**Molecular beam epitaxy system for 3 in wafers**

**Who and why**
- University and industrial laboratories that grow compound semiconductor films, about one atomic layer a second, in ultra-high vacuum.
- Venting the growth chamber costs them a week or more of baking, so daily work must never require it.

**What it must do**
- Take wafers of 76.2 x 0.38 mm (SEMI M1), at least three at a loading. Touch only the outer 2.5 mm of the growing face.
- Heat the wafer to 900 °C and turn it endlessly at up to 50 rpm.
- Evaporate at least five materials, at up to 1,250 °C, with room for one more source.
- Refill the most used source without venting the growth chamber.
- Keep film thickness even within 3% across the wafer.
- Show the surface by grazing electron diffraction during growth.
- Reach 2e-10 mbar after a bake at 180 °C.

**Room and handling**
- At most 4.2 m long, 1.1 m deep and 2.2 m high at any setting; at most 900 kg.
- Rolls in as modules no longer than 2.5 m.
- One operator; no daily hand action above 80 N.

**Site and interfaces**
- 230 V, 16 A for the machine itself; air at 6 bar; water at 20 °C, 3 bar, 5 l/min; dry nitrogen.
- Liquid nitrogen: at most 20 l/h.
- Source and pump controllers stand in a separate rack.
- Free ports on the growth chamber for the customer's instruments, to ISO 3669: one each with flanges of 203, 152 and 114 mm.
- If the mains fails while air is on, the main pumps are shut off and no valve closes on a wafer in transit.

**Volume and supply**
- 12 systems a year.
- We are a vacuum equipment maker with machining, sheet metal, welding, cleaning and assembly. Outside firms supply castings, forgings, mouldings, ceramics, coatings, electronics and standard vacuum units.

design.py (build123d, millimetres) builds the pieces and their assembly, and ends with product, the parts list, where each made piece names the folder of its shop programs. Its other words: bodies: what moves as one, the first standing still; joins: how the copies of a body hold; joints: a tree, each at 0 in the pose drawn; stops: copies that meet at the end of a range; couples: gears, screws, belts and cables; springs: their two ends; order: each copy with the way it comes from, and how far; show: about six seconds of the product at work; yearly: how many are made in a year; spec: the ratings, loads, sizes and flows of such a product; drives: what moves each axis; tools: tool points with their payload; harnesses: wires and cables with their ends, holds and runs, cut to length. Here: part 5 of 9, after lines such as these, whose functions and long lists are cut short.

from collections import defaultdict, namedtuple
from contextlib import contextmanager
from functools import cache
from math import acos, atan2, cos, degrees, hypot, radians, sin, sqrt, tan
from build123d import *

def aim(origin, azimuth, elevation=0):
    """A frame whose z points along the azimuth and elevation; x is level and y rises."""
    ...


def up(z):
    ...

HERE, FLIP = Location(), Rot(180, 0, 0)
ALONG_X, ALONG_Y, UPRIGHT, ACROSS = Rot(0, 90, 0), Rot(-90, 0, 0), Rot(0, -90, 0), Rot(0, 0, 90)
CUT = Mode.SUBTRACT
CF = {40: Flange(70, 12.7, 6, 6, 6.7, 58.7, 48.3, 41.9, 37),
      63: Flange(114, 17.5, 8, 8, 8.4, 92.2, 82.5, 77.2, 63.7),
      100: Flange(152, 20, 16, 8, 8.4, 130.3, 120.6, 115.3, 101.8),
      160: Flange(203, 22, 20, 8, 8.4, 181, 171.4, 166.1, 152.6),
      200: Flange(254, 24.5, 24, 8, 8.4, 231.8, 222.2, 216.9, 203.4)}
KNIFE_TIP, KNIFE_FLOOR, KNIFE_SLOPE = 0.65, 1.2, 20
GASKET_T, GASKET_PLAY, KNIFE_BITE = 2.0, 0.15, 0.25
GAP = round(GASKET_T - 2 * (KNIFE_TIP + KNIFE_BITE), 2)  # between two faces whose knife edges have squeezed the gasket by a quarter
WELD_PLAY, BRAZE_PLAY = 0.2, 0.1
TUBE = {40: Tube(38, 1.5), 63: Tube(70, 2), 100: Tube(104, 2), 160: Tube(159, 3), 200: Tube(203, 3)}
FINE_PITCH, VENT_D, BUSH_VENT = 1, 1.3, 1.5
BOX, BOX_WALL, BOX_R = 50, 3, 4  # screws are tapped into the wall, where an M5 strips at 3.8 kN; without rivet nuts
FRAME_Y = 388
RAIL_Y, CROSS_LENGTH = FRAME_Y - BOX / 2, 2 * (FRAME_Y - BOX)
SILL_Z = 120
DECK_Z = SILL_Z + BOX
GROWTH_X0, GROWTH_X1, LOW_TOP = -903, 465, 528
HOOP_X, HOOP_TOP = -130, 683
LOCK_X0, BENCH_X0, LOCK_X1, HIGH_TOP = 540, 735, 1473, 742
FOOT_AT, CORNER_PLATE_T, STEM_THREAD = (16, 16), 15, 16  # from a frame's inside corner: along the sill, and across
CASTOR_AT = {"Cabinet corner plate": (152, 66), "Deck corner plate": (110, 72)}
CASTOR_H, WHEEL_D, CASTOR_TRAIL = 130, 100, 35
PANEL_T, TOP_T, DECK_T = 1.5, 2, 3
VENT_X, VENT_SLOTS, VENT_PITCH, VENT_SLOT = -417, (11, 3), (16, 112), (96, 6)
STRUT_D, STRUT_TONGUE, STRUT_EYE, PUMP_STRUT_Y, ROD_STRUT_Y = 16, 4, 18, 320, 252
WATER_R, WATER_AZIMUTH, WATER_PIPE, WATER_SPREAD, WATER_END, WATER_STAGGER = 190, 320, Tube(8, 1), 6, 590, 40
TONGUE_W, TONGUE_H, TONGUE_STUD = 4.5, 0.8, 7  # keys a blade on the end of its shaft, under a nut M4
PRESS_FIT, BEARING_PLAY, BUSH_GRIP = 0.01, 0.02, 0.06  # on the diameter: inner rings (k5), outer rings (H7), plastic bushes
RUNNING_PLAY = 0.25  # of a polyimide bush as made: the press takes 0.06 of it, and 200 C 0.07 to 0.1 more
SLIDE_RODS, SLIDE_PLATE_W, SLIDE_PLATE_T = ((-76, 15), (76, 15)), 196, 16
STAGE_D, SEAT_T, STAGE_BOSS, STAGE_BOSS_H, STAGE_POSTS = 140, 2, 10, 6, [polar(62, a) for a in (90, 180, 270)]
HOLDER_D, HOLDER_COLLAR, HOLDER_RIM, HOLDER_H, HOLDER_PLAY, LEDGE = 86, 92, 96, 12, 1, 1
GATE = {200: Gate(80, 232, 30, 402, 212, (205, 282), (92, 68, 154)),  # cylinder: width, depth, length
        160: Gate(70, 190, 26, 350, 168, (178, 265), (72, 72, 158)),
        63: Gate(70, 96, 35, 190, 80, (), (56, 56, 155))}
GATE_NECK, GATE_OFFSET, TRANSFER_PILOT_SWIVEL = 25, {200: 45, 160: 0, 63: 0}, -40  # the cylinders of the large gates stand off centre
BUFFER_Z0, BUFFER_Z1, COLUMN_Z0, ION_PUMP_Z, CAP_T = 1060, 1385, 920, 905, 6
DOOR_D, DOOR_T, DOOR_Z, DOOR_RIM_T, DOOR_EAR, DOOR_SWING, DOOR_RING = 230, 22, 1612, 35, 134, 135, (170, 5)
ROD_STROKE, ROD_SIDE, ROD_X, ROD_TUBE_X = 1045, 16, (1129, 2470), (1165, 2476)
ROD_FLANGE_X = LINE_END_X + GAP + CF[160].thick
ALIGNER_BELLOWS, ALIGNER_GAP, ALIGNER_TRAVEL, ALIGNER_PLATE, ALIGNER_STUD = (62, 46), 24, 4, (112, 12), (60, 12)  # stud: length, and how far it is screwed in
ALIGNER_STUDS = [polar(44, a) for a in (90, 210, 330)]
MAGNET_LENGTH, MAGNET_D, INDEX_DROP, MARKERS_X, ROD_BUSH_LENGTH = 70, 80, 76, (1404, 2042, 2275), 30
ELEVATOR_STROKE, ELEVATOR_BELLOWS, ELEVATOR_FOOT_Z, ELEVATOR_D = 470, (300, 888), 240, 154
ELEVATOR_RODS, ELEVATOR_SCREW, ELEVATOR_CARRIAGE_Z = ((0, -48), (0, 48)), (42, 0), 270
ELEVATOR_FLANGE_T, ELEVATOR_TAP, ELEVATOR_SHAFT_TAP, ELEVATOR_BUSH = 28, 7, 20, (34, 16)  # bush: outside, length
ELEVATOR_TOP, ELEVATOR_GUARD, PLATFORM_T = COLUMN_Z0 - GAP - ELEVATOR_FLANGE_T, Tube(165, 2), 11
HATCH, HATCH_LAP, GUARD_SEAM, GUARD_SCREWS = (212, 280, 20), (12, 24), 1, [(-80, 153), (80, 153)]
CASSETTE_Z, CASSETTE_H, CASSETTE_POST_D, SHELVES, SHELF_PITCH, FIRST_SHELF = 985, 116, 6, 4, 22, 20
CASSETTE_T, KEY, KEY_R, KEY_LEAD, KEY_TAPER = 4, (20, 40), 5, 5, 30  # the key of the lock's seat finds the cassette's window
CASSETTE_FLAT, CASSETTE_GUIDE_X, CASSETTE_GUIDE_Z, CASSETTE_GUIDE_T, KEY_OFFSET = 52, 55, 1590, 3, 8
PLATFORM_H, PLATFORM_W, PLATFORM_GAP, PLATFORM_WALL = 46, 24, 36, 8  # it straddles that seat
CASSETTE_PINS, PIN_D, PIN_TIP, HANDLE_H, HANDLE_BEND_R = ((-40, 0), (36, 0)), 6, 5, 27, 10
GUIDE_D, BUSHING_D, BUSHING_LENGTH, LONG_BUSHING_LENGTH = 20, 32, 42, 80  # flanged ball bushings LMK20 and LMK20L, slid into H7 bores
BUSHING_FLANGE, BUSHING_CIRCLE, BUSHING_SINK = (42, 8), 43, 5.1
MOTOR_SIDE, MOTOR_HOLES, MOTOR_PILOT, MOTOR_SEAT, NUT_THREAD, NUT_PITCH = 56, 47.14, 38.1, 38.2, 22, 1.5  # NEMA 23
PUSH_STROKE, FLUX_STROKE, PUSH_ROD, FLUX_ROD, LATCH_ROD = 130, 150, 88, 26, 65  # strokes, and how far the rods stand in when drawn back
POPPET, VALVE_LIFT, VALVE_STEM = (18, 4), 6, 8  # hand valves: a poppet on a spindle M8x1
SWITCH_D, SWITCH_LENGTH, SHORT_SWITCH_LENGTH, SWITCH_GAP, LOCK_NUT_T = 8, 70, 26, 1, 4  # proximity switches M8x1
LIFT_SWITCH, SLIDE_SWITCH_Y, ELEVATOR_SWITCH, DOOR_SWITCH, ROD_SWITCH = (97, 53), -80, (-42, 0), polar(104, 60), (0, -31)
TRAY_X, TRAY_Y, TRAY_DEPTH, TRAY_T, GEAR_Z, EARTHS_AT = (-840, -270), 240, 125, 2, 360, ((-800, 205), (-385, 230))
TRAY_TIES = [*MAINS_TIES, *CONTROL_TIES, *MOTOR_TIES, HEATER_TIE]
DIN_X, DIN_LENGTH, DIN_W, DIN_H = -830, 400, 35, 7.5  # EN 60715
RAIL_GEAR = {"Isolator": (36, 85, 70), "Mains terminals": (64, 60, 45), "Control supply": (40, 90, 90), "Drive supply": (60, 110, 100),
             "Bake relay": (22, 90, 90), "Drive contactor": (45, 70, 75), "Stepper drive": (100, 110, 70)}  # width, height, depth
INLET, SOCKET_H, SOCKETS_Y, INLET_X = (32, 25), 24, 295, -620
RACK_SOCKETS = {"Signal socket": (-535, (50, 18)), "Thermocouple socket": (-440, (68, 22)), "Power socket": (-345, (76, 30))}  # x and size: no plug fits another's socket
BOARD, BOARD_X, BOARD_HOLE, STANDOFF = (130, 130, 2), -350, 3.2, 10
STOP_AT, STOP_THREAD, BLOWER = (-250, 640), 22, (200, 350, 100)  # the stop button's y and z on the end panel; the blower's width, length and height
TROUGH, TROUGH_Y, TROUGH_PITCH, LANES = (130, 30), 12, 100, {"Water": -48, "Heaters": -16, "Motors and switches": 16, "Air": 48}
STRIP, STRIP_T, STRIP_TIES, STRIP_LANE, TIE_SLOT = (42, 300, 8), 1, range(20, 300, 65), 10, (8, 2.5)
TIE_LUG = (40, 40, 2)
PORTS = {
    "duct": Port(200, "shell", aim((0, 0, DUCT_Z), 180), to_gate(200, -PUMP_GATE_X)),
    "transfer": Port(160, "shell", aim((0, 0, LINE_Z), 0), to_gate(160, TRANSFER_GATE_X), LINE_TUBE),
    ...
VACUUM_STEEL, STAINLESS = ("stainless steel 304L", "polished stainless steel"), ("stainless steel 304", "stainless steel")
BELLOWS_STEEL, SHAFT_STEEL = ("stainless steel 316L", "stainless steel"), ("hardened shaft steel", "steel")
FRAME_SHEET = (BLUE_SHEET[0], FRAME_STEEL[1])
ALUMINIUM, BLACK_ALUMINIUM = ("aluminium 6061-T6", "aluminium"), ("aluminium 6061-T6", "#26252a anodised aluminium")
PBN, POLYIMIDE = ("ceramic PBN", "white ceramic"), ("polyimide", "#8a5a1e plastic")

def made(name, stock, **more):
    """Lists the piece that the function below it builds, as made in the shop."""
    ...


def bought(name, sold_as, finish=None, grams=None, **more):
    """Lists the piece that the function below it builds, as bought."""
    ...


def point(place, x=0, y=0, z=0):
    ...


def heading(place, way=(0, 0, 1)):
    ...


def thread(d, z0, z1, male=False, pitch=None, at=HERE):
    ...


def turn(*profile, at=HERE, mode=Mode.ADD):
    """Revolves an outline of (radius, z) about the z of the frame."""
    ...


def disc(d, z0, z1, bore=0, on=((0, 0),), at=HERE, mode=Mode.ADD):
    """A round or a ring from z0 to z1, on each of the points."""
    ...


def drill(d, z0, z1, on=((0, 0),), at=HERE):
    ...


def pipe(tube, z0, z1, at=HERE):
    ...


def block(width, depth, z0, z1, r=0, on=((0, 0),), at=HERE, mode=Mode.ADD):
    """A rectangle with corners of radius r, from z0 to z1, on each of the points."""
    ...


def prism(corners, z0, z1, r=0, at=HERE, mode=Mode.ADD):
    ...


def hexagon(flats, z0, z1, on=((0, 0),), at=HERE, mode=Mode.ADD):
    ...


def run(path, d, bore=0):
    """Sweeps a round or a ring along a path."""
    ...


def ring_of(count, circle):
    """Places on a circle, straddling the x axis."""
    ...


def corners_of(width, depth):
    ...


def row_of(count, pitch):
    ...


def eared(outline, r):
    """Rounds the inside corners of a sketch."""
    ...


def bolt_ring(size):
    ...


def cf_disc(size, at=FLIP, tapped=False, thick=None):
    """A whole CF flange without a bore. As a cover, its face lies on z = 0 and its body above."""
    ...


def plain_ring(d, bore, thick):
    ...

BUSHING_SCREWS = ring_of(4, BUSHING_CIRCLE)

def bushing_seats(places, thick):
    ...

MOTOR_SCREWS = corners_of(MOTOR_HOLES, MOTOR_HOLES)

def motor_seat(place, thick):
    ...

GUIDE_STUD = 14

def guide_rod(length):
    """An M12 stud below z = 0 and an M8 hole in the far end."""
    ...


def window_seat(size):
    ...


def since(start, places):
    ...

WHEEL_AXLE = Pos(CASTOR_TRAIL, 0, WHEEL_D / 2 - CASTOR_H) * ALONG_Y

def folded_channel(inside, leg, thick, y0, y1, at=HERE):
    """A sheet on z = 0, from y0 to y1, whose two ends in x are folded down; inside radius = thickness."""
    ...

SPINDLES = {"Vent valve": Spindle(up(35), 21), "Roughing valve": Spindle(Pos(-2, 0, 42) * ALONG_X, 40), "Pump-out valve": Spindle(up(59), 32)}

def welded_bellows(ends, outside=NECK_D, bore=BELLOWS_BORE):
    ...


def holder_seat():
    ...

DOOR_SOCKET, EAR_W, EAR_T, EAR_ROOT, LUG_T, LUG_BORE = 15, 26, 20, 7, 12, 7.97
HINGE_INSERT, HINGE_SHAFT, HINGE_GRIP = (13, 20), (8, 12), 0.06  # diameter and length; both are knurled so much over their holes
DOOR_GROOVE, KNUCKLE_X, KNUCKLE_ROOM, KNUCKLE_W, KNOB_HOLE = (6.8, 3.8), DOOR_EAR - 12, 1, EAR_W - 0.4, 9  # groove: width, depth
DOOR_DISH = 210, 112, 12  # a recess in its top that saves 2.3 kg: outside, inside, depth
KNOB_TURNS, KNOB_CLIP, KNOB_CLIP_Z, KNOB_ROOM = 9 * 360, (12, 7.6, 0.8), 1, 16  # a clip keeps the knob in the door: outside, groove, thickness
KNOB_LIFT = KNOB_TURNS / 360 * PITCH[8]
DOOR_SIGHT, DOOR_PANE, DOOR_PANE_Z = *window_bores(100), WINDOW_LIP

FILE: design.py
@made("Door", VACUUM_STEEL)
def make_door():
    ear, room = KNUCKLE_W, KNOB_CLIP_Z + KNOB_CLIP[2] + KNOB_LIFT
    with BuildPart() as part:
        with BuildSketch() as outline:
            Circle(DOOR_D / 2)
            Rectangle(2 * DOOR_EAR, ear)
            eared(outline, EAR_ROOT)
        extrude(amount=DOOR_T)
        disc(ear, 0, DOOR_T, on=[(-DOOR_EAR, 0)])
        disc(DOOR_T, -ear / 2, ear / 2, on=[(DOOR_EAR, -DOOR_T / 2)], at=ALONG_Y)
        drill(HINGE_SHAFT[0], -ear, ear, [(DOOR_EAR, -DOOR_T / 2)], ALONG_Y)
        drill(KNOB_HOLE, 0, DOOR_T, [(-DOOR_EAR, 0)])
        turn((0, 0), (KNOB_ROOM / 2, 0), (KNOB_ROOM / 2, room), (0, room + 0.3 * KNOB_ROOM), at=Pos(-DOOR_EAR, 0), mode=CUT)
        disc(DOOR_DISH[0], DOOR_T - DOOR_DISH[2], DOOR_T, DOOR_DISH[1], mode=CUT)
        drill(DOOR_SIGHT, 0, DOOR_T)
        drill(DOOR_PANE, DOOR_PANE_Z, DOOR_T)
    return part.part


DOOR_STOP = tuple(point(Rot(0, 0, DOOR_SWING), -8, -DOOR_T / 2 - 4)[:2])


@made("Hinge lug", VACUUM_STEEL)
def make_hinge_lug():
    with BuildPart() as part:
        prism([(-11, -11), (9, -11), (27, 7), (6, 30), (-11, 30)], 0, LUG_T, 5)
        drill(HINGE_INSERT[0], 0, LUG_T)
        drill(LUG_BORE, 0, LUG_T, [DOOR_STOP])
    return part.part


TORQUE_HINGE = "torque hinge insert 13 x 20 with knurled shaft 8, stainless, high-temperature grease, 4.5 N m"  # the door's weight asks 5.4 N m of the two


@bought("Torque hinge", TORQUE_HINGE, "stainless steel", 14)
def make_torque_hinge():
    with BuildPart() as part:
        disc(HINGE_INSERT[0] + HINGE_GRIP, 0, HINGE_INSERT[1])
        drill(HINGE_SHAFT[0], 0, HINGE_INSERT[1] - 2)
    return part.part


@bought("Torque hinge shaft", TORQUE_HINGE, "stainless steel", 12)
def make_torque_hinge_shaft():
    with BuildPart() as part:
        disc(HINGE_SHAFT[0] - 0.04, -1, HINGE_INSERT[1] - 2.05)
        disc(HINGE_SHAFT[0] + HINGE_GRIP, -HINGE_SHAFT[1], (KNUCKLE_W - EAR_W) / 2)
    return part.part


KNOB_STUD = DOOR_T + 10


@bought("Door knob", "captive knob screw M8 x 32 with steel collar and a groove for its clip, head 38", "black plastic", 70, threads=[thread(8, 0, -KNOB_STUD, True)])
def make_door_knob():
    """Undone, it hangs in the door by its clip and is the door's handle: 53 N lift it against weight and hinges."""
    with BuildPart() as part:
        turn((0, -KNOB_STUD), (4, -KNOB_STUD), (4, 0), (12, 0), (13, 16), (19, 22), (19, 30), (16, 33), (0, 33))
        drill(8, 16, 33, ring_of(8, 42))
        disc(KNOB_HOLE, 0, KNOB_CLIP[2], KNOB_CLIP[1], at=up(KNOB_CLIP_Z - DOOR_T), mode=CUT)
    return part.part


@bought("Knob clip", "retaining ring DIN 471 8 x 0.8, stainless", "stainless steel", 0.3, material="stainless spring steel 301", flexible=True)
def make_knob_clip():
    outside, groove, thick = KNOB_CLIP
    with BuildPart() as part:
        disc(outside, 0, thick, groove)
        block(outside / 2, 1, 0, thick, on=[(outside / 3, 0)], mode=CUT)
    return part.part


LATCH_T, LATCH_WEB, LATCH_W, LATCH_WINDOW = 12, 3, 28, (18, 14)
LATCH_AHEAD = PORTS["latch"].reach + GAP - LATCH_ROD - PUSH_STROKE


def seat_blank(taper):
    """Lies flat, with its key on top; y runs from the rod's shoulder to the tip."""
    with BuildPart() as part:
        block(LATCH_W, 2 * LATCH_AHEAD, -LATCH_T / 2, LATCH_T / 2, 2, [(0, LATCH_AHEAD)])
        block(*KEY, 0, LATCH_T / 2 + CASSETTE_T, KEY_R, [(0, LATCH_AHEAD + KEY_OFFSET)])
        extrude(part.faces().sort_by(Axis.Z)[-1], KEY_LEAD, taper=taper)
        block(*LATCH_WINDOW, -LATCH_T / 2, LATCH_T / 2, 3.5, [(0, LATCH_WEB + LATCH_WINDOW[1] / 2)], mode=CUT)
    return part.part


@made("Cassette seat", VACUUM_STEEL)
def make_cassette_seat():  # stays run out while the door is open: the cassette is set on it, and lifted off, by its handle
    with BuildPart() as part:
        add(seat_blank(KEY_TAPER))
        block(TONGUE_W + 0.1, LATCH_T, 0, 1, at=ALONG_Y, mode=CUT)
        drill(4.2, 0, LATCH_WEB, at=ALONG_Y)
    return part.part


# ---------------------------------------------------------------- elevator and cassette
ELEVATOR_SHAFT_Z = ELEVATOR_CARRIAGE_Z + 20
ELEVATOR_SHAFT_LENGTH = CASSETTE_Z - PLATFORM_H - ELEVATOR_SHAFT_Z
ELEVATOR_VENT = up(ELEVATOR_SHAFT_LENGTH - 16) * ALONG_X


@made("Elevator flange", VACUUM_STEEL, threads=[thread(12, ELEVATOR_TAP, ELEVATOR_FLANGE_T, at=Pos(*p)) for p in ELEVATOR_RODS])
def make_elevator_flange():
    lip = COLUMN_Z0 - GAP - ELEVATOR_BELLOWS[1]
    with BuildPart() as part:
        cf_disc(160)
        disc(130, 21, ELEVATOR_FLANGE_T)
        disc(46, 21, lip)
        drill(ELEVATOR_BUSH[0] - 4, 0, lip)
        drill(ELEVATOR_BUSH[0], 0, KNIFE_FLOOR + ELEVATOR_BUSH[1])
        drill(12, ELEVATOR_TAP, ELEVATOR_FLANGE_T, ELEVATOR_RODS)
    return part.part


@made("Elevator bush", POLYIMIDE)
def make_elevator_bush():
    """The bellows is pumped through its holes."""
    (d, length), bore = ELEVATOR_BUSH, GUIDE_D + RUNNING_PLAY
    with BuildPart() as part:
        disc(d + BUSH_GRIP, 0, length, bore)
        drill(2 * BUSH_VENT, 0, length, ring_of(6, (d + GUIDE_D) / 2))
    return part.part


@made("Elevator bellows", BELLOWS_STEEL)
def make_elevator_bellows():
    return welded_bellows(ELEVATOR_BELLOWS, 46, 26)


@made("Bellows foot", VACUUM_STEEL)
def make_bellows_foot():
    return plain_ring(46, 20 + WELD_PLAY, ELEVATOR_BELLOWS[0] - ELEVATOR_SHAFT_Z)


@made("Elevator shaft", VACUUM_STEEL)
def make_elevator_shaft():
    with BuildPart() as part:
        disc(GUIDE_D, 0, ELEVATOR_SHAFT_LENGTH)
        drill(8, 0, 18)
        drill(6, -ELEVATOR_SHAFT_TAP, 0, at=up(ELEVATOR_SHAFT_LENGTH))
        drill(2, 0, GUIDE_D / 2, at=ELEVATOR_VENT)  # pumps the blind hole
    return part.part


@made("Elevator rod", SHAFT_STEEL, threads=[thread(12, 0, -GUIDE_STUD, True)])
def make_elevator_rod():
    return guide_rod(ELEVATOR_TOP - ELEVATOR_FOOT_Z - SLIDE_PLATE_T)


@made("Elevator carriage", BLACK_ALUMINIUM)
def make_elevator_carriage():
    thick = ELEVATOR_SHAFT_Z - ELEVATOR_CARRIAGE_Z
    with BuildPart() as part:
        disc(ELEVATOR_D - 10, 0, thick, 8.5)
        bushing_seats(ELEVATOR_RODS, thick)
        drill(NUT_THREAD, 0, thick, [ELEVATOR_SCREW])
    return part.part


@made("Elevator foot", BLACK_ALUMINIUM)
def make_elevator_foot():
    with BuildPart() as part:
        disc(ELEVATOR_D, 0, SLIDE_PLATE_T)
        drill(8.5, 0, SLIDE_PLATE_T, ELEVATOR_RODS)
        drill(SWITCH_D, 0, SLIDE_PLATE_T, [ELEVATOR_SWITCH])
        motor_seat(ELEVATOR_SCREW, SLIDE_PLATE_T)
    return part.part


@made("Elevator guard", STAINLESS)
def make_elevator_guard():
    """One of two halves."""
    with BuildPart() as part:
        pipe(ELEVATOR_GUARD, 0, ELEVATOR_TOP - 6 - HIGH_TOP - 2 * TOP_T)
        split(bisect_by=Plane.XZ.offset(-GUARD_SEAM / 2), keep=Keep.BOTTOM)
    return part.part


@made("Guard foot", STAINLESS)
def make_guard_foot():
    """Covers half of the hatch."""
    depth = HATCH[1] / 2 + HATCH_LAP[1] - GUARD_SEAM / 2
    with BuildPart() as part:
        block(HATCH[0] + 2 * HATCH_LAP[0], depth, 0, TOP_T, 3, [(0, (depth + GUARD_SEAM) / 2)])
        drill(ELEVATOR_GUARD.d - 2 * ELEVATOR_GUARD.wall, 0, TOP_T)
        drill(5.5, 0, TOP_T, GUARD_SCREWS)
    return part.part


@made("Platform", VACUUM_STEEL)
def make_platform():
    """Lies flat; y is up in the machine."""
    inner, outer, tip, ledge = PLATFORM_GAP / 2, PLATFORM_GAP / 2 + PLATFORM_WALL, 8 - CASSETTE_PINS[0][0], PLATFORM_H - PLATFORM_WALL
    side = [(outer, 0), (outer, ledge), (tip, ledge), (tip, PLATFORM_H), (inner, PLATFORM_H), (inner, PLATFORM_T)]
    with BuildPart() as part:
        with BuildSketch() as outline:
            Polygon(*side, *[(-x, y) for x, y in side[::-1]], align=None)
            eared(outline, 6)
        extrude(amount=PLATFORM_W)
        drill(6.6, 0, PLATFORM_T, [(0, -PLATFORM_W / 2)], ALONG_Y)
        drill(PIN_D, ledge, PLATFORM_H, [(x, -PLATFORM_W / 2) for x, _ in CASSETTE_PINS], ALONG_Y)
    return part.part


@made("Locating pin", VACUUM_STEEL)
def make_locating_pin():
    r = (PIN_D + 0.03) / 2
    with BuildPart() as part:
        turn((0, -PLATFORM_WALL), (r - 0.4, -PLATFORM_WALL), (r, 1 - PLATFORM_WALL), (r, CASSETTE_T), (1, CASSETTE_T + PIN_TIP), (0, CASSETTE_T + PIN_TIP))
    return part.part


def cassette_outline():
    """A flat toward the rod lets the cassette pass a holder on the drawn-back fork."""
    block(40, STAGE_D, 0, CASSETTE_T, on=[(CASSETTE_FLAT + 20, 0)], mode=CUT)
    drill(CASSETTE_POST_D + WELD_PLAY, 0, CASSETTE_T, STAGE_POSTS)


@made("Cassette end", VACUUM_STEEL)
def make_cassette_end():
    with BuildPart() as part:
        disc(STAGE_D, 0, CASSETTE_T)
        cassette_outline()
        block(KEY[0] + 0.6, KEY[1] + 0.6, 0, CASSETTE_T, KEY_R, [(0, -KEY_OFFSET)], mode=CUT)
        drill(PIN_D + 2 * WELD_PLAY, 0, CASSETTE_T, CASSETTE_PINS)  # for the platform's pins below, and the handle above
    return part.part


@made("Cassette shelf", VACUUM_STEEL)
def make_cassette_shelf():
    with BuildPart() as part:
        holder_seat()
        cassette_outline()
    return part.part


@made("Cassette post", VACUUM_STEEL)
def make_cassette_post():
    return plain_ring(CASSETTE_POST_D, 0, CASSETTE_H)


HANDLE_PATH = [(CASSETTE_PINS[k][0], z) for k, z in ((0, -CASSETTE_T), (0, HANDLE_H), (1, HANDLE_H), (1, -CASSETTE_T))]


@made("Cassette handle", VACUUM_STEEL)
def make_cassette_handle():
    with BuildPart() as part:
        with BuildLine(Plane.XZ) as path:
            FilletPolyline(*HANDLE_PATH, radius=HANDLE_BEND_R)
        run(path.wire(), PIN_D)
    return part.part


# ---------------------------------------------------------------- transfer rod: z runs along the line
ROD_BORE, ROD_R, ROD_WALL, ROD_PLAY, FOLLOWER_PLAY = TUBE[40].d - 2 * TUBE[40].wall, 2, 1.5, RUNNING_PLAY, 0.1
BORE_PLAY, CARRIAGE_PLAY = 0.7, 0.5  # drawn tube strays by 0.5 in its bore and 0.2 outside, and the presses take 0.09
ROD_BUSH_SEAT, ROD_BUSH_SCREW = ROD_BORE + 0.6, Pos(0, TUBE[40].d / 2, ROD_BUSH_LENGTH / 2) * ALONG_Y  # the screw holds the bush against the rod's stop
FORK_T, FORK_RECESS, FORK_HALF = 4, 2, 54  # the recess flares at 45 degrees, and centres a holder that is up to 2.5 off
FORK_SEAT = (HOLDER_RIM + HOLDER_PLAY) / 2
BRACKET_X, BRACKET_T, INDEX_TAP, INDEX_THREAD, PLUG_STUD, FORK_SCREW = ROD_TUBE_X[1] + 2, 10, 7, 10, 17, 12


@made("Rod flange", VACUUM_STEEL, threads=[thread(10, INDEX_TAP, CF[160].thick, at=Pos(0, -INDEX_DROP))])
def make_rod_flange():
    with BuildPart() as part:
        cf_disc(160)
        drill(ALIGNER_BELLOWS[1], 0, CF[160].thick)
        drill(8, CF[160].thick - ALIGNER_STUD[1] - 4, CF[160].thick, ALIGNER_STUDS)
        drill(10, INDEX_TAP, CF[160].thick, [(0, -INDEX_DROP)])
    return part.part


@made("Aligner bellows", BELLOWS_STEEL)
def make_aligner_bellows():
    return welded_bellows((0, ALIGNER_GAP), *ALIGNER_BELLOWS)


@made("Aligner plate", VACUUM_STEEL)
def make_aligner_plate():
    d, thick = ALIGNER_PLATE
    with BuildPart() as part:
        disc(d, 0, thick, TUBE[40].d + WELD_PLAY)
        drill(9, 0, thick, ALIGNER_STUDS)
    return part.part


@bought("Aligner stud", "threaded stud DIN 976 M8 x 60, stainless", "stainless steel", 19, threads=[thread(8, 0, ALIGNER_STUD[0], True)])
def make_aligner_stud():
    return plain_ring(8, 0, ALIGNER_STUD[0])


@made("Rod tube", VACUUM_STEEL)
def make_rod_tube():
    with BuildPart() as part:
        disc(TUBE[40].d, 0, ROD_TUBE_X[1] - ROD_TUBE_X[0], ROD_BORE)
        drill(ROD_BUSH_SEAT, 0, ROD_BUSH_LENGTH)
        drill(4.2, -4, 0, at=ROD_BUSH_SCREW)
    return part.part


@made("Rod plug", VACUUM_STEEL, threads=[thread(6, 4, PLUG_STUD, True, at=up(BRACKET_X - ROD_X[1]))])
def make_rod_plug():
    step, length, tip = since(ROD_X[1], (ROD_TUBE_X[1], BRACKET_X, BRACKET_X + PLUG_STUD))
    spigot, r = (ROD_BORE - WELD_PLAY) / 2, TUBE[40].d / 2
    with BuildPart() as part:
        turn((0, 0), (spigot, 0), (spigot, step), (r, step), (r, length), (3, length), (3, tip - 0.7), (2.3, tip), (0, tip))
    return part.part


@made("Transfer rod", VACUUM_STEEL)
def make_transfer_rod():
    length = ROD_X[1] - ROD_X[0]
    with BuildPart() as part:
        block(ROD_SIDE, ROD_SIDE, 0, length, ROD_R)
        block(ROD_SIDE - 2 * ROD_WALL, ROD_SIDE - 2 * ROD_WALL, 0, length, ROD_R - ROD_WALL, mode=CUT)
        drill(4.5, 0, ROD_SIDE, [(0, -FORK_SCREW)], ALONG_Y)
    return part.part


def rod_hole(length, play):
    block(ROD_SIDE + play, ROD_SIDE + play, 0, length, ROD_R + play / 2, mode=CUT)


@made("Rod follower", ("stainless steel 430", "stainless steel"))
def make_rod_follower():
    with BuildPart() as part:
        turn((0, 0), (14, 0), (14, 14), (16.8, 14), (16.8, 26), (13, 26), (13, 44), (16.8, 44), (16.8, 56), (14, 56), (14, MAGNET_LENGTH), (0, MAGNET_LENGTH))
        rod_hole(MAGNET_LENGTH, FOLLOWER_PLAY)
        drill(5, 0, 17, at=up(MAGNET_LENGTH / 2) * ALONG_Y)
    return part.part


@made("Follower ring", POLYIMIDE)
def make_follower_ring():
    return plain_ring(ROD_BORE - BORE_PLAY, 27.91, 10)


@made("Rod stop", VACUUM_STEEL)
def make_rod_stop():
    with BuildPart() as part:
        disc(30, 0, 4)
        rod_hole(4, WELD_PLAY)
    return part.part


@made("Rod bush", POLYIMIDE)
def make_rod_bush():
    with BuildPart() as part:
        disc(ROD_BUSH_SEAT + 0.09, 0, ROD_BUSH_LENGTH)
        rod_hole(ROD_BUSH_LENGTH, ROD_PLAY)
        drill(5, 0, ROD_BUSH_LENGTH, [(-12.8, 0), (12.8, 0)])  # the tube is pumped through these
        drill(4, -TUBE[40].d / 2, 0, at=ROD_BUSH_SCREW)
    return part.part


@made("Fork", VACUUM_STEEL)
def make_fork():  # its blade lies high, against the rod's droop, and is set sideways by the play of its shank
    neck, gap, half = ROD_X[0] - ROD_STROKE, HOLDER_D + 4 * HOLDER_PLAY, (ROD_SIDE - 3.1) / 2
    side = [(-25, FORK_HALF), (26, FORK_HALF), (neck - 12, 14), (neck - 12, half - 0.4), (neck + 25, half - 0.4)]
    with BuildPart() as part:
        with BuildSketch(Plane.XY.offset(-half)) as outline:
            Polygon(*[(x, -y) for x, y in side], *side[::-1], align=None)
            eared(outline, 5)
        extrude(amount=2 * half)
        block(2 * (neck - 6), 120, -half, half - FORK_T, mode=CUT)
        drill(gap, 0, half)
        block(40, gap, 0, half, on=[(-20, 0)], mode=CUT)
        turn((0, -FORK_RECESS), (FORK_SEAT, -FORK_RECESS), (FORK_SEAT + FORK_RECESS, 0), (0, 0), at=up(half), mode=CUT)
        drill(4, -half, half, [(neck + FORK_SCREW, 0)])
    return part.part


@made("Magnet carriage", BLACK_ALUMINIUM)
def make_magnet_carriage():
    r = MAGNET_D / 2
    with BuildPart() as part:
        turn((28, 0), (r - 6, 0), (r, 6), (r, MAGNET_LENGTH - 6), (r - 6, MAGNET_LENGTH), (28, MAGNET_LENGTH))
    return part.part


@bought("Carriage magnet", "SmCo ring magnet 55.8 x 39 x 42", "steel", 430)
def make_carriage_magnet():
    return plain_ring(55.8, 39, MAGNET_LENGTH - 28)


@made("Carriage bush", ("acetal (POM)", "black plastic"))
def make_carriage_bush():
    return plain_ring(56.08, TUBE[40].d + CARRIAGE_PLAY, 14)


@made("Index rod", STAINLESS, threads=[thread(10, 0, INDEX_THREAD + 2, True)])
def make_index_rod():
    length = BRACKET_X + BRACKET_T - ROD_FLANGE_X + INDEX_THREAD
    with BuildPart() as part:
        turn((0, 0), (4.5, 0), (5, 0.5), (5, length - 0.5), (4.5, length), (0, length))
    return part.part


@made("Rod bracket", BLACK_ALUMINIUM)
def make_rod_bracket():
    with BuildPart() as part:
        with BuildSketch() as outline:
            Polygon((-24, 0), (-13, -INDEX_DROP - 14), (13, -INDEX_DROP - 14), (24, 0), align=None)
            fillet(outline.vertices(), 8)
            Circle(32)
            fillet(outline.vertices().filter_by(lambda v: -32 < v.Y < -8), 6)
        extrude(amount=BRACKET_T)
        drill(6.6, 0, BRACKET_T)
        drill(10.1, 0, BRACKET_T, [(0, -INDEX_DROP)])
        drill(SWITCH_D, 0, BRACKET_T, [ROD_SWITCH])
    return part.part


@made("Marker", STAINLESS)
def make_marker():
    with BuildPart() as part:
        turn((5.05, -9), (14, -9), (15, -8), (15, 8), (14, 9), (5.05, 9))
        drill(4, 0, 15, at=ALONG_Y)
    return part.part


@bought("Thumb screw", "knurled thumb screw DIN 464 M4 x 20", "stainless steel", 8, threads=[thread(4, 0, 20, True)])
def make_thumb_screw():
    with BuildPart() as part:
        turn((0, 0), (2, 0), (2, 20), (4, 20), (4, 26), (8, 26), (8, 29.5), (0, 29.5))
    return part.part


# ---------------------------------------------------------------- control gear in the low cabinet
TRAY_Z, TRAY_H = (DECK_Z + LOW_TOP - BOX) / 2, LOW_TOP - BOX - DECK_Z
TRAY = aim((0, TRAY_Y, TRAY_Z), 270)
BOARD_HOLES, DIN_HOLES = corners_of(*[side - 12 for side in BOARD[:2]]), [(side * (DIN_LENGTH / 2 - 50), 0) for side in (-1, 1)]
TRAY_WINDOWS = [(INLET_X, INLET), *RACK_SOCKETS.values()]


def on_tray(x, z):
    return aim((x, TRAY_Y, z), 90)


DIN_PLACE, BOARD_PLACE, EARTH_PLACES = on_tray(DIN_X + DIN_LENGTH / 2, GEAR_Z), on_tray(BOARD_X, GEAR_Z), [on_tray(*p) for p in EARTHS_AT]

@made("Gear tray", FRAME_SHEET)
def make_gear_tray():
    home = TRAY.inverse()
    with BuildPart() as part:
        folded_channel(TRAY_H - 2 * TRAY_T, TRAY_DEPTH, TRAY_T, *TRAY_X, Rot(0, 0, -90))
        drill(4, -TRAY_T, 0, DIN_HOLES, home * DIN_PLACE)
        for place in EARTH_PLACES:
            drill(5, -TRAY_T, 0, at=home * place)
        drill(3, -TRAY_T, 0, BOARD_HOLES, home * BOARD_PLACE)
        block(*TIE_SLOT, 0, TRAY_T, 1, [(x, z - TRAY_Z + side * 6) for x, z in TRAY_TIES for side in (-1, 1)], mode=CUT)
        for x, size in TRAY_WINDOWS:
            block(*size, 0, TRAY_T, at=home * Pos(x, SOCKETS_Y, DECK_Z), mode=CUT)
    return part.part


@bought("DIN rail", "top-hat rail EN 60715, 35 x 7.5 x 400", "zinc steel", 140)
def make_din_rail():
    with BuildPart() as part:
        block(DIN_LENGTH, DIN_W, DIN_H - 1, DIN_H)
        block(DIN_LENGTH, 27, 0, DIN_H)
        block(DIN_LENGTH, 25, 1, DIN_H, mode=CUT)
        drill(4, 0, 1, DIN_HOLES)
    return part.part


@bought("Rail rivet", "RIVET 4x3", "zinc steel")
def make_rail_rivet():
    head = [(3.5, 0), (3, 1.2), (1.8, 2.1), (0, 2.4)]
    with BuildPart() as part:
        turn(*[(r, -3 - z) for r, z in reversed(head)], (2, -3), (2, 0), *head)
    return part.part


@bought("Earth stud", "STUD M5x12", "stainless steel")
def make_earth_stud():
    with BuildPart() as part:
        turn((0, 0), (2.5, 0), (2.5, 11.4), (1.9, 12), (0, 12))
    return part.part


def rail_unit(name):
    """Stands on the rail's face, z = 0; two claws snap behind its edges."""
    width, height, depth = RAIL_GEAR[name]
    edge = DIN_W / 2
    with BuildPart() as part:
        block(width, height, 0, 0.7 * depth)
        block(width, 0.55 * height, 0, depth)
        for side in (-1, 1):
            prism([(z, side * y) for z, y in ((0, edge), (1, edge), (1, edge - 0.6), (4, edge + 0.3), (4, edge + 1.5), (0, edge + 1.5))], -width / 2, width / 2, at=ALONG_X)
        block(width, 1, 0, 14, on=[(0, -edge + 0.5), (0, -edge - 2)], mode=CUT)
    return part.part


@bought("Isolator", "two-pole isolator and circuit breaker 230 V, C16, for DIN rail", "light grey plastic", 230)
def make_isolator():
    return rail_unit("Isolator")


@bought("Mains terminals", "terminal block for DIN rail, 230 V, four ways each for L, N and PE", "grey plastic", 110)
def make_mains_terminals():
    return rail_unit("Mains terminals")


@bought("Control supply", "power supply for DIN rail, 230 V to 24 V 60 W", "light grey plastic", 310)
def make_control_supply():
    return rail_unit("Control supply")


@bought("Drive supply", "power supply for DIN rail, 230 V to 48 V 240 W", "aluminium", 800)
def make_drive_supply():
    return rail_unit("Drive supply")


@bought("Bake relay", "solid-state relay for DIN rail, 230 V 20 A, input 24 V", "black plastic", 170)
def make_bake_relay():
    return rail_unit("Bake relay")


@bought("Drive contactor", "contactor for DIN rail, three poles 18 A for 230 V AC or 48 V DC and a holding contact, coil 24 V 3 W", "dark grey plastic", 260)
def make_drive_contactor():
    return rail_unit("Drive contactor")


@bought("Stepper drive", "four-axis stepper drive and controller for DIN rail, 48 V 3 A an axis, RS-485", "black plastic", 650)
def make_stepper_drive():
    return rail_unit("Stepper drive")


def panel_socket(size):
    """Snaps into its window from below, z = 0; the terminals are on top."""
    width, depth = (side - 0.2 for side in size)
    with BuildPart() as part:
        block(width + 6, depth + 6, -3, 0, 2)
        block(width, depth, 0, SOCKET_H)
        block(width - 4, depth - 3, -3, SOCKET_H - 8, mode=CUT)
        for side in (-1, 1):
            prism([(-TRAY_T, side * depth / 2), (-TRAY_T, side * (depth / 2 + 0.6)), (-TRAY_T - 6, side * depth / 2)], -6, 6, at=ALONG_X)
        disc(2.5, 4, SOCKET_H - 8, on=[(x, y) for x in range(8 - size[0] // 2, size[0] // 2 - 4, 7) for y in (-5, 5)])
    return part.part


@bought("Mains inlet", "appliance inlet IEC 60320 C20, 230 V 16 A, snap-in", "black plastic", 16)
def make_mains_inlet():
    return panel_socket(INLET)


@bought("Signal socket", "rectangular signal connector, 12 poles 5 A, polarised, in a snap-in panel frame", "black plastic", 20)
def make_signal_socket():
    return panel_socket(RACK_SOCKETS["Signal socket"][1])


@bought("Thermocouple socket", "thermocouple connector, 16 poles with type C compensating contacts, polarised, in a snap-in panel frame", "red plastic", 40)
def make_thermocouple_socket():
    return panel_socket(RACK_SOCKETS["Thermocouple socket"][1])


@bought("Power socket", "heavy-duty connector insert, 18 poles 20 A, in a snap-in panel frame", "grey plastic", 60)
def make_power_socket():
    return panel_socket(RACK_SOCKETS["Power socket"][1])


@bought("Standoff", "snap-lock board support 10 high with stud M3, for holes 3.2 in boards 2 thick", "white plastic", 1, material="PA6 V0", threads=[thread(3, 0, -6, True)])
def make_standoff():
    neck, top = BOARD_HOLE / 2 - 0.05, STANDOFF + BOARD[2]
    with BuildPart() as part:
        hexagon(5.5, 0, STANDOFF)
        disc(3, -6, 0)
        turn((0, STANDOFF), (neck, STANDOFF), (neck, top), (neck + 0.45, top), (neck - 0.4, top + 3.5), (0, top + 3.5))
        block(1.2, 8, 4, top + 3.5, mode=CUT)
    return part.part


SWITCH_NETS = "SLIDE_BACK", "SLIDE_HOME", "LIFT_DOWN", "ELEVATOR_DOWN", "DOOR_SHUT", "ROD_BACK", "SPIN_INDEX"
GATE_NETS, PUSHER_NETS = ("PUMP_GATE", "BRANCH_GATE", "TRANSFER_GATE", "LOCK_GATE", "SOURCE_GATE"), ("MAIN_SHUTTER", "FLUX_GAUGE", "LATCH")
PUSHER_PINS = [pin for net in PUSHER_NETS for pin in ("+24V", f"{net}_BACK", f"{net}_AHEAD")]
CLOSING_NETS = [f"{net}_CLOSE" for net in GATE_NETS[2:]]  # the second coils of the impulse pilots
GATE_CORES = {net: ["+24V", net, f"{net}_OPEN", f"{net}_SHUT", *[coil for coil in CLOSING_NETS if coil.startswith(net)]] for net in GATE_NETS}
BOARD_PLUGS = {"J1": ["SUPPLY", "GND", "RUN", "GND", "RUN", "BAKE", "BUS_A", "BUS_B", "GND", "ARMED", "RUN"],
               "J2": ["BUS_A", "BUS_B", "GND", "HEAT_1", "HEAT_2", "STOP_1", "STOP_2", "VACUUM_OK", "STOP_LOOP", "ARMED", "RUN"],
               "J3": ["+24V", "GND", "BUS_A", "BUS_B", "+24V", "GND", "FLOW", *PUSHER_PINS[6:]],
               "J4": [pin for net in SWITCH_NETS[:3] for pin in ("+24V", "GND", net)],
               "J5": [pin for net in SWITCH_NETS[3:] for pin in ("+24V", "GND", net)],
               "J6": [pin for net in GATE_NETS[:3] for pin in GATE_CORES[net]],
               "J7": ["+24V", "STOP_LOOP", "STOP_1", "STOP_2"],
               "J8": [pin for net in GATE_NETS[3:] for pin in GATE_CORES[net]] + PUSHER_PINS[:6],
               "J9": ["+24V", "GND"]}


@made("Interlock board", ("FR4", "green plastic"))
def make_interlock_board():
    with BuildPart() as part:
        block(*BOARD[:2], 0, BOARD[2])
        drill(BOARD_HOLE, 0, BOARD[2], BOARD_HOLES)
    return part.part


STOP_BUTTON = "emergency stop switch 22 mm, mushroom head, two NC contacts, 24 V"


@bought("Stop button", STOP_BUTTON, "#c0281e plastic", 35, threads=[thread(STOP_THREAD, 0, -14, True, FINE_PITCH)])
def make_stop_button():
    with BuildPart() as part:
        turn((0, -14), (STOP_THREAD / 2, -14), (STOP_THREAD / 2, 0), (15, 0), (15, 8), (10, 8), (10, 16), (20, 16), (20, 24), (15, 29), (0, 31))
    return part.part


@bought("Stop contacts", STOP_BUTTON, "black plastic", 45, threads=[thread(STOP_THREAD, 0, 14, pitch=FINE_PITCH)])
def make_stop_contacts():
    with BuildPart() as part:
        block(30, 40, 0, 42, 3)
        drill(STOP_THREAD, 0, 14)
    return part.part


BLOWER_HOLES = [(-25, -100), (25, 100)]


@made("Blower cradle", STAINLESS)
def make_blower_cradle():
    width, length, height = BLOWER
    with BuildPart() as part:
        folded_channel(length + 16, height + PANEL_T, PANEL_T, -width / 2, width / 2, ACROSS)
        drill(5.5, 0, PANEL_T, BLOWER_HOLES)
    return part.part


@bought("Bake blower", "recirculating fan heater 230 V 2500 W for air to 250 C, insulated case, motor outside, with thermostat in its intake and thermal fuse", "zinc steel", 4200,
        threads=[thread(5, 0, -10, at=Pos(*p)) for p in BLOWER_HOLES])
def make_bake_blower():
    """Shuts the vent off from the cabinet. It draws the air of the bake-out tent down the outer rows of slots, and blows it up the middle one.
    The tent, 11 m2 of 60 mm glass wool, loses 1.6 kW at 200 C; it is put up only for a bake. Its floor loses 0.3 kW through 1.1 m2 of lagging,
    and 0.3 kW through the bare rails inside its wall: 2.2 kW in all. With its fan, the cabinet then stands 16 K over the room."""
    (width, length, height), across, row = BLOWER, VENT_PITCH[0] * (VENT_SLOTS[0] - 1) + VENT_SLOT[1], VENT_SLOT[0]
    with BuildPart() as part:
        block(width, length, -height, 0, 6)
        block(across, 2 * VENT_PITCH[1] + row, -height / 2, -20, mode=CUT)
        block(across, row, -height, -20, on=[(0, y) for y, _ in row_of(VENT_SLOTS[1], VENT_PITCH[1])], mode=CUT)
        block(across, 2, 15 - height, -height / 2, on=[(0, y) for y, _ in row_of(5, 16)])  # heater fins
        disc(60, width / 2, width / 2 + 40, on=[(height / 2, 0)], at=ALONG_X)  # motor
        drill(5, -10, 0, BLOWER_HOLES)
    return part.part


UNION_D, UNION_GRIP, UNION_LENGTH = 14, 16, 36


@bought("Water union", "stainless push-in union for tube 8, FKM seals, 10 bar", "stainless steel", 24)
def make_water_union():  # needs no spanner, and comes off with its hose for a bake
    with BuildPart() as part:
        disc(UNION_D - 3, UNION_GRIP - UNION_LENGTH, UNION_GRIP)
        disc(UNION_D, UNION_GRIP - UNION_LENGTH + 3, UNION_GRIP - 3)
        drill(WATER_PIPE.d - 2 * WATER_PIPE.wall, -UNION_LENGTH, 0)
        drill(WATER_PIPE.d, 0, UNION_GRIP)
    return part.part


def trough(x0, x1):
    """Hangs under a frame's cross rails, open upward; inside the cabinets, each lane has its row of tie bridges."""
    stations = [x for x in range(TROUGH_PITCH * (x0 // TROUGH_PITCH + 2), x1 - BOX, TROUGH_PITCH) if not HOOP_X < x < BENCH_X0]
    with BuildPart() as part:
        folded_channel(*TROUGH, PANEL_T, x0, x1, Rot(0, 0, -90))
        block(*TIE_SLOT, 0, PANEL_T, 1, [(x, y + side * 5) for x in stations for y in LANES.values() for side in (-1, 1)], mode=CUT)
    return part.part


@made("Growth trough", FRAME_SHEET)
def make_growth_trough():
    return trough(GROWTH_X0, GROWTH_X1)


@made("Lock trough", FRAME_SHEET)
def make_lock_trough():
    return trough(LOCK_X0, LOCK_X1)


@made("Lacing strip", FRAME_SHEET)
def make_lacing_strip():
    width, length, depth = STRIP
    with BuildPart() as part:
        folded_channel(width - 2 * STRIP_T, depth, STRIP_T, 0, length)
        block(*TIE_SLOT[::-1], 0, STRIP_T, 1, [(x, y) for x, _ in row_of(4, STRIP_LANE) for y in STRIP_TIES], mode=CUT)
    return part.part


@made("Tie lug", STAINLESS)
def make_tie_lug():  # anchors the leads that rise and fall with the manipulator
    width, height, thick = TIE_LUG
    with BuildPart() as part:
        block(width, height, 0, thick, 3, [(0, height / 2)])
        block(*TIE_SLOT[::-1], 0, thick, 1, [(x, height - 12) for x, _ in row_of(4, STRIP_LANE)], mode=CUT)
    return part.part


# ---------------------------------------------------------------- putting it together: places, joins, joints and order
PLACES, BODIES = defaultdict(list), defaultdict(list, frame=[])
JOINS, JOINTS, STOPS, COUPLES, SPRINGS, DRIVES, MATES, ORDER = [], [], [], [], [], [], [], []
BENCHES = [ORDER]
FLANGE_ON, EARTH_STUDS = {}, {}
DOWN = (0, 0, -1)
CF_BOLT = {40: ("Bolt M6x25", 25), 63: ("Bolt M8x30", 30), 100: ("Bolt M8x35", 35), 160: ("Bolt M8x35", 35), 200: ("Bolt M8x35", 35)}


def copy_of(piece, place, body=None, **joins):
    """Places a copy; each keyword names a join and the copy or copies that it goes to."""
    PLACES[piece].append(place)
    name = f"{piece}-{len(PLACES[piece])}"
    if body:
        BODIES[body].append(name)
    for how, others in joins.items():
        JOINS.extend([name, other, how] for other in ([others] if isinstance(others, str) else others))
    return name


def put(copies, place=HERE, way=(0, 0, 1), travel=40, path=None):
    """A step of the order; the way in is given in the frame of place."""
    moves = {"path": [heading(place, move) for move in path]} if path else {"from": heading(place, way), "travel": travel}
    BENCHES[-1].append({"put": copies, **moves})


def fit(piece, *places, way=(0, 0, 1), travel=40, path=None, frame=None, body=None, **joins):
    copies = [copy_of(piece, place, body, **joins) for place in places]
    put(copies, places[0] if frame is None else frame, way, travel, path)
    return copies if len(copies) > 1 else copies[0]


def screws(piece, face, points=((0, 0),), travel=40, body=None, at_once=None):
    at_once = at_once or len(points)
    for k in range(0, len(points), at_once):
        fit(piece, *[face * Pos(*p) for p in points[k:k + at_once]], travel=travel, body=body)


def screws_from_beside(piece, face, points, travel, out, skew=0, body=None):
    """Where there is no room behind them, screws come one by one from outside their ring, askew by one angle or each by its own."""
    for k, p in enumerate(points):
        sideways = Vector(*p).normalized().rotate(Axis.Z, skew.get(k, 0) if isinstance(skew, dict) else skew) * out
        fit(piece, face * Pos(*p), path=[(0, 0, travel), tuple(sideways)], body=body)


@contextmanager
def aside(name, place=HERE, way=(0, 0, 1), travel=60, path=None):
    """What is fitted within is built on a bench of its own, and then put in as one."""
    BENCHES.append([])
    yield
    ORDER.append({"group": name, "steps": BENCHES.pop()})
    put(["@" + name], place, way, travel, path)


def joint(name, kind, place, span=None, on="frame", way=(0, 0, 1), stops=(), **more):
    JOINTS.append({"name": name, "type": kind, "on": on, "moves": name, "at": point(place), "axis": heading(place, way), **({"range": list(span)} if span else {}), **more})
    STOPS.extend({"joint": name, "at": at, "between": list(pair)} for at, pair in zip(span or (), stops))


def drive(name, by, rated, speed, brake=False):
    DRIVES.append({"joint": name, "by": list(by), "rated": rated, "peak": round(1.25 * rated, 2), "speed": speed, "brake": brake})


def seal(size, face, body=None, travel=10):
    """Lays a gasket in the flange at face; gives the frame of what goes on it."""
    fit(f"CF{size} gasket", face * up(-KNIFE_TIP - KNIFE_BITE), travel=travel, body=body)
    return face * up(GAP)


def bolt_up(size, cover, body=None, leave=(), out=0, skew=0, back=1):
    piece, length = CF_BOLT[size]
    face, points = cover * up(CF[size].thick), [p for k, p in enumerate(bolt_ring(size)) if k not in leave]
    if out:
        screws_from_beside(piece, face, points, length + back, out, skew, body)
    else:
        screws(piece, face, points, length + back, body, CF[size].bolts // 4)


def weld_port(name, host, tube=None, flange=None):
    port = PORTS[name]
    stub = fit(tube or f"{name.capitalize()} port", port.face, travel=90, weld=host)
    FLANGE_ON[name] = fit(flange or f"CF{port.size} flange", port.face, travel=30, weld=stub)
    return stub


def mount(name, *pieces, travel=20, **bolting):
    """Bolts a blank, or the parts of one bought unit, on a port. A part may come with its place on the unit."""
    port = PORTS[name]
    cover = seal(port.size, port.face)
    parts = [(p, HERE) if isinstance(p, str) else p for p in pieces]
    put([copy_of(piece, cover * place) for piece, place in parts], cover, travel=travel)
    bolt_up(port.size, cover, **bolting)


def fit_valve(name, piece, place, **joins):
    """Shut."""
    seat = place * SPINDLES[piece].seat
    case, spindle = copy_of(piece, place, **joins), copy_of(f"{piece} spindle", seat, name)
    put([case, spindle], place, travel=20)
    joint(name, "screw", seat, (0, 360 * VALVE_LIFT / FINE_PITCH), stops=[(spindle, case)] * 2, pitch=FINE_PITCH)
    return case


def mount_valve(name, piece, roll=HERE):
    cover = seal(40, PORTS[name].face)
    case = fit_valve(name, piece, cover * roll)
    bolt_up(40, cover)
    return case


def glaze(size, face, host, pane=None, body=None):
    """Welds a viewport's sleeve in, flush with the vacuum side at face."""
    glass_place = face * up(window_seat(size) - KNIFE_FLOOR)
    put([copy_of(f"CF{size} window sleeve", face, body, weld=host), copy_of(pane or f"CF{size} glass", glass_place, body)], face)


def mount_window(name, pane=None):
    port = PORTS[name]
    cover = seal(port.size, port.face)
    with aside(f"{name} viewport", cover, travel=20):
        flange = fit(f"CF{port.size} window flange", cover)
        glaze(port.size, cover * up(KNIFE_FLOOR), flange, pane)
    bolt_up(port.size, cover)
    return flange


def mount_gate(name, size, face, shut=True, hand=1, swivel=0, **bolting):
    """Bolts a gate valve on a through flange, by one face or the other; gives its far face."""
    g = GATE[size]
    middle = seal(size, face) * up(g.length / 2)
    width, _, length = g.cylinder
    case, bonnet = middle * Rot(0, 90 - 90 * hand, 0), middle * Pos(hand * GATE_OFFSET[size], g.top) * ALONG_Y
    pilot = middle * Pos(hand * GATE_OFFSET[size], g.top + GATE_NECK + (62 if size == 200 else length - 36)) * Rot(0, swivel, 0) * Pos(width / 2, 0) * ALONG_X
    body, plate = copy_of(f"Gate {size} body", case), copy_of(f"Gate {size} plate", case * Pos(0, 0 if shut else g.stroke), name)
    cylinder = copy_of(f"Gate {size} cylinder", bonnet)
    put([body, plate, cylinder, copy_of(f"Gate {size} pilot", pilot)], middle, travel=10)
    bolt_up(size, face * FLIP, **bolting)
    joint(name, "slide", middle, (0, g.stroke) if shut else (-g.stroke, 0), way=(0, 1, 0), stops=[(plate, body)] * 2)
    drive(name, (cylinder, plate), {200: 700, 160: 600, 63: 400}[size], 80, brake=True)  # locked over centre when shut; held open by its end lock, a pump gate by air
    return face * up(GAP + g.length)


def fit_pusher(name, unit, cover, reach, stroke, rated, moving=None, path=None):
    case, rod = copy_of(unit, cover), copy_of(moving or f"{unit} rod", cover, name)
    put([case, rod], cover, travel=reach + 20, path=path)
    joint(name, "slide", cover, (0, stroke), way=DOWN, stops=[(rod, case)] * 2)
    drive(name, (case, rod), rated, 200)


def mount_pusher(name, joint_name, unit, reach, stroke, **more):
    cover = seal(40, PORTS[name].face)
    fit_pusher(joint_name, unit, cover, reach, stroke, 150, **more)
    bolt_up(40, cover, out=30)


def mount_latch():
    name, cover = "cassette latch", seal(40, PORTS["latch"].face)
    with aside(name, cover, travel=170):
        fit_pusher(name, "Latch pusher", cover, LATCH_ROD, PUSH_STROKE, 40)
        fit("Cassette seat", cover * up(-LATCH_ROD) * ALONG_Y, way=DOWN, frame=cover, body=name)
        fit("Nut M4", cover * up(-LATCH_ROD - LATCH_WEB) * FLIP, path=[(0, 0, -7), (0, 30, 0)], frame=cover, body=name)
    bolt_up(40, cover, out=30)


def screw_drive(name, kind, face, plate_thick, nut, rated, speed, ratio):
    """A stepper whose shaft is the lead screw, screwed to a plate from the plate's far side."""
    motor, screw = copy_of(f"{kind} motor", face), copy_of(f"{kind} screw", face, f"{name} screw")
    put([motor, screw], face, DOWN, 560)
    screws("Screw M5x22", face * up(plate_thick), MOTOR_SCREWS, 23)
    joint(f"{name} screw", "hinge", face)
    COUPLES.append({"follows": f"{name} screw", "drive": name, "ratio": ratio, "between": [screw, nut], "unit": True})
    drive(name, (motor, screw), rated, speed, brake=True)


def fit_bushings(piece, face, rods, body):
    """Their flanges are screwed to the carriage's face, whose z points into it."""
    places = [face * Pos(*p, -BUSHING_FLANGE[1]) for p in rods]
    bushings = fit(piece, *places, way=DOWN, travel=90, body=body)
    for place in places:
        screws("Screw M5x12", place * up(BUSHING_SINK) * FLIP, BUSHING_SCREWS, 20, body)
    return bushings


def hang_bellows(piece, place, ends, body, fixed_end, fixed_to):
    copy = fit(piece, place * up(ends[0]), way=DOWN if fixed_end else (0, 0, 1), weld=fixed_to)
    SPRINGS.append({"copy": copy, "from": ["frame", point(place, z=ends[fixed_end])], "to": [body, point(place, z=ends[1 - fixed_end])]})
    return copy


def prop_up(piece, ends, x):
    (y0, z0), (y1, z1) = ends
    for side in (-1, 1):
        fit("Strut foot", Pos(x, side * y1, z1 - STRUT_EYE))
        eye = Plane((x - STRUT_TONGUE / 2, side * y0, z0), (0, side * (y1 - y0), z1 - z0), (1, 0, 0)).location
        fit(piece, eye, way=(0, side, 0), travel=30, frame=HERE)
        fit("Bolt M8x40", Pos(x, side * y0, z0) * ALONG_X, path=[(48, 0, 0), (0, 0, -60)], frame=HERE)
        screws("Bolt M8x12", Pos(x - STRUT_TONGUE, side * y1, z1) * Rot(0, -90, 0), travel=15)


SIDES = (-1, 1)


def member(piece, place, to, way=(0, 0, 1)):
    return fit(piece, place, way=way, frame=HERE, travel=60, weld=to)


def cross_rail(x, top, to, piece="Cross rail"):
    return member(piece, Pos(x, -CROSS_LENGTH / 2, top - BOX / 2) * ACROSS, to)


def frame_corners(ends, deck):
    """For each end of a frame, its kind of plate and its two inside corners: x runs along the sill and y along the cross rail."""
    return [("Cabinet corner plate" if way == deck else "Deck corner plate",
             [Plane((x + way * BOX, side * CROSS_LENGTH / 2, CASTOR_H + CORNER_PLATE_T / 2), (way, 0, 0), (0, 0, -way * side)).location for side in SIDES])
            for x, way in zip(ends, (1, -1))]


def chassis(sill, ends, rails, deck):
    """The end under the deck, toward +x (1) or -x (-1), is mitred."""
    front = member(sill, Pos(ends[0], -RAIL_Y, DECK_Z - BOX / 2) * FLIP, [])
    crosses = [cross_rail(x, DECK_Z, front) for x in rails]
    end_rail = member("End rail", Pos(ends[deck > 0] - deck * BOX / 2, deck * FRAME_Y, DECK_Z - BOX / 2) * Rot(0, 0, -90 * deck), front)
    crosses = [*crosses, end_rail] if deck > 0 else [end_rail, *crosses]
    sills = [front, member(sill, Pos(ends[0], RAIL_Y, DECK_Z - BOX / 2), crosses)]
    for (plate, corners), rail in zip(frame_corners(ends, deck), (crosses[0], crosses[-1])):
        for corner, tube in zip(corners, sills):
            member(plate, corner * up(-CORNER_PLATE_T / 2), [tube, rail])
    return sills, crosses


def hoop(post, beam, x, half, z0, z1, under):
    posts = [member(post, Pos(x, side * (half - BOX / 2), z0) * Rot(0, 0, 90 - 90 * side) * UPRIGHT, on) for side, on in zip(SIDES, under)]
    return posts, member(beam, Plane((x, -half, z1 - BOX / 2), (0, 1, 0), (1, 0, 0)).location, posts)


TROUGH_PLACE, STRIPS = Pos(0, TROUGH_Y, SILL_Z - TROUGH[1] + PANEL_T) * FLIP, {}


def lace(name, tube, axis):
    """A lacing strip along a frame tube, on the face that z of its axis points to."""
    STRIPS[name] = fit("Lacing strip", axis * up(BOX / 2 + STRIP[2] - STRIP_T), weld=tube)


def running_gear(ends, deck, trails):
    for (plate, corners), trail in zip(frame_corners(ends, deck), trails):
        for corner in corners:
            top = Pos(*point(corner, *CASTOR_AT[plate])[:2], CASTOR_H) * Rot(0, 0, trail)
            put([copy_of("Castor fork", top), copy_of("Castor wheel", top * WHEEL_AXLE)], way=DOWN)
            fit("Levelling foot", Pos(*point(corner, *FOOT_AT)[:2]), way=DOWN)
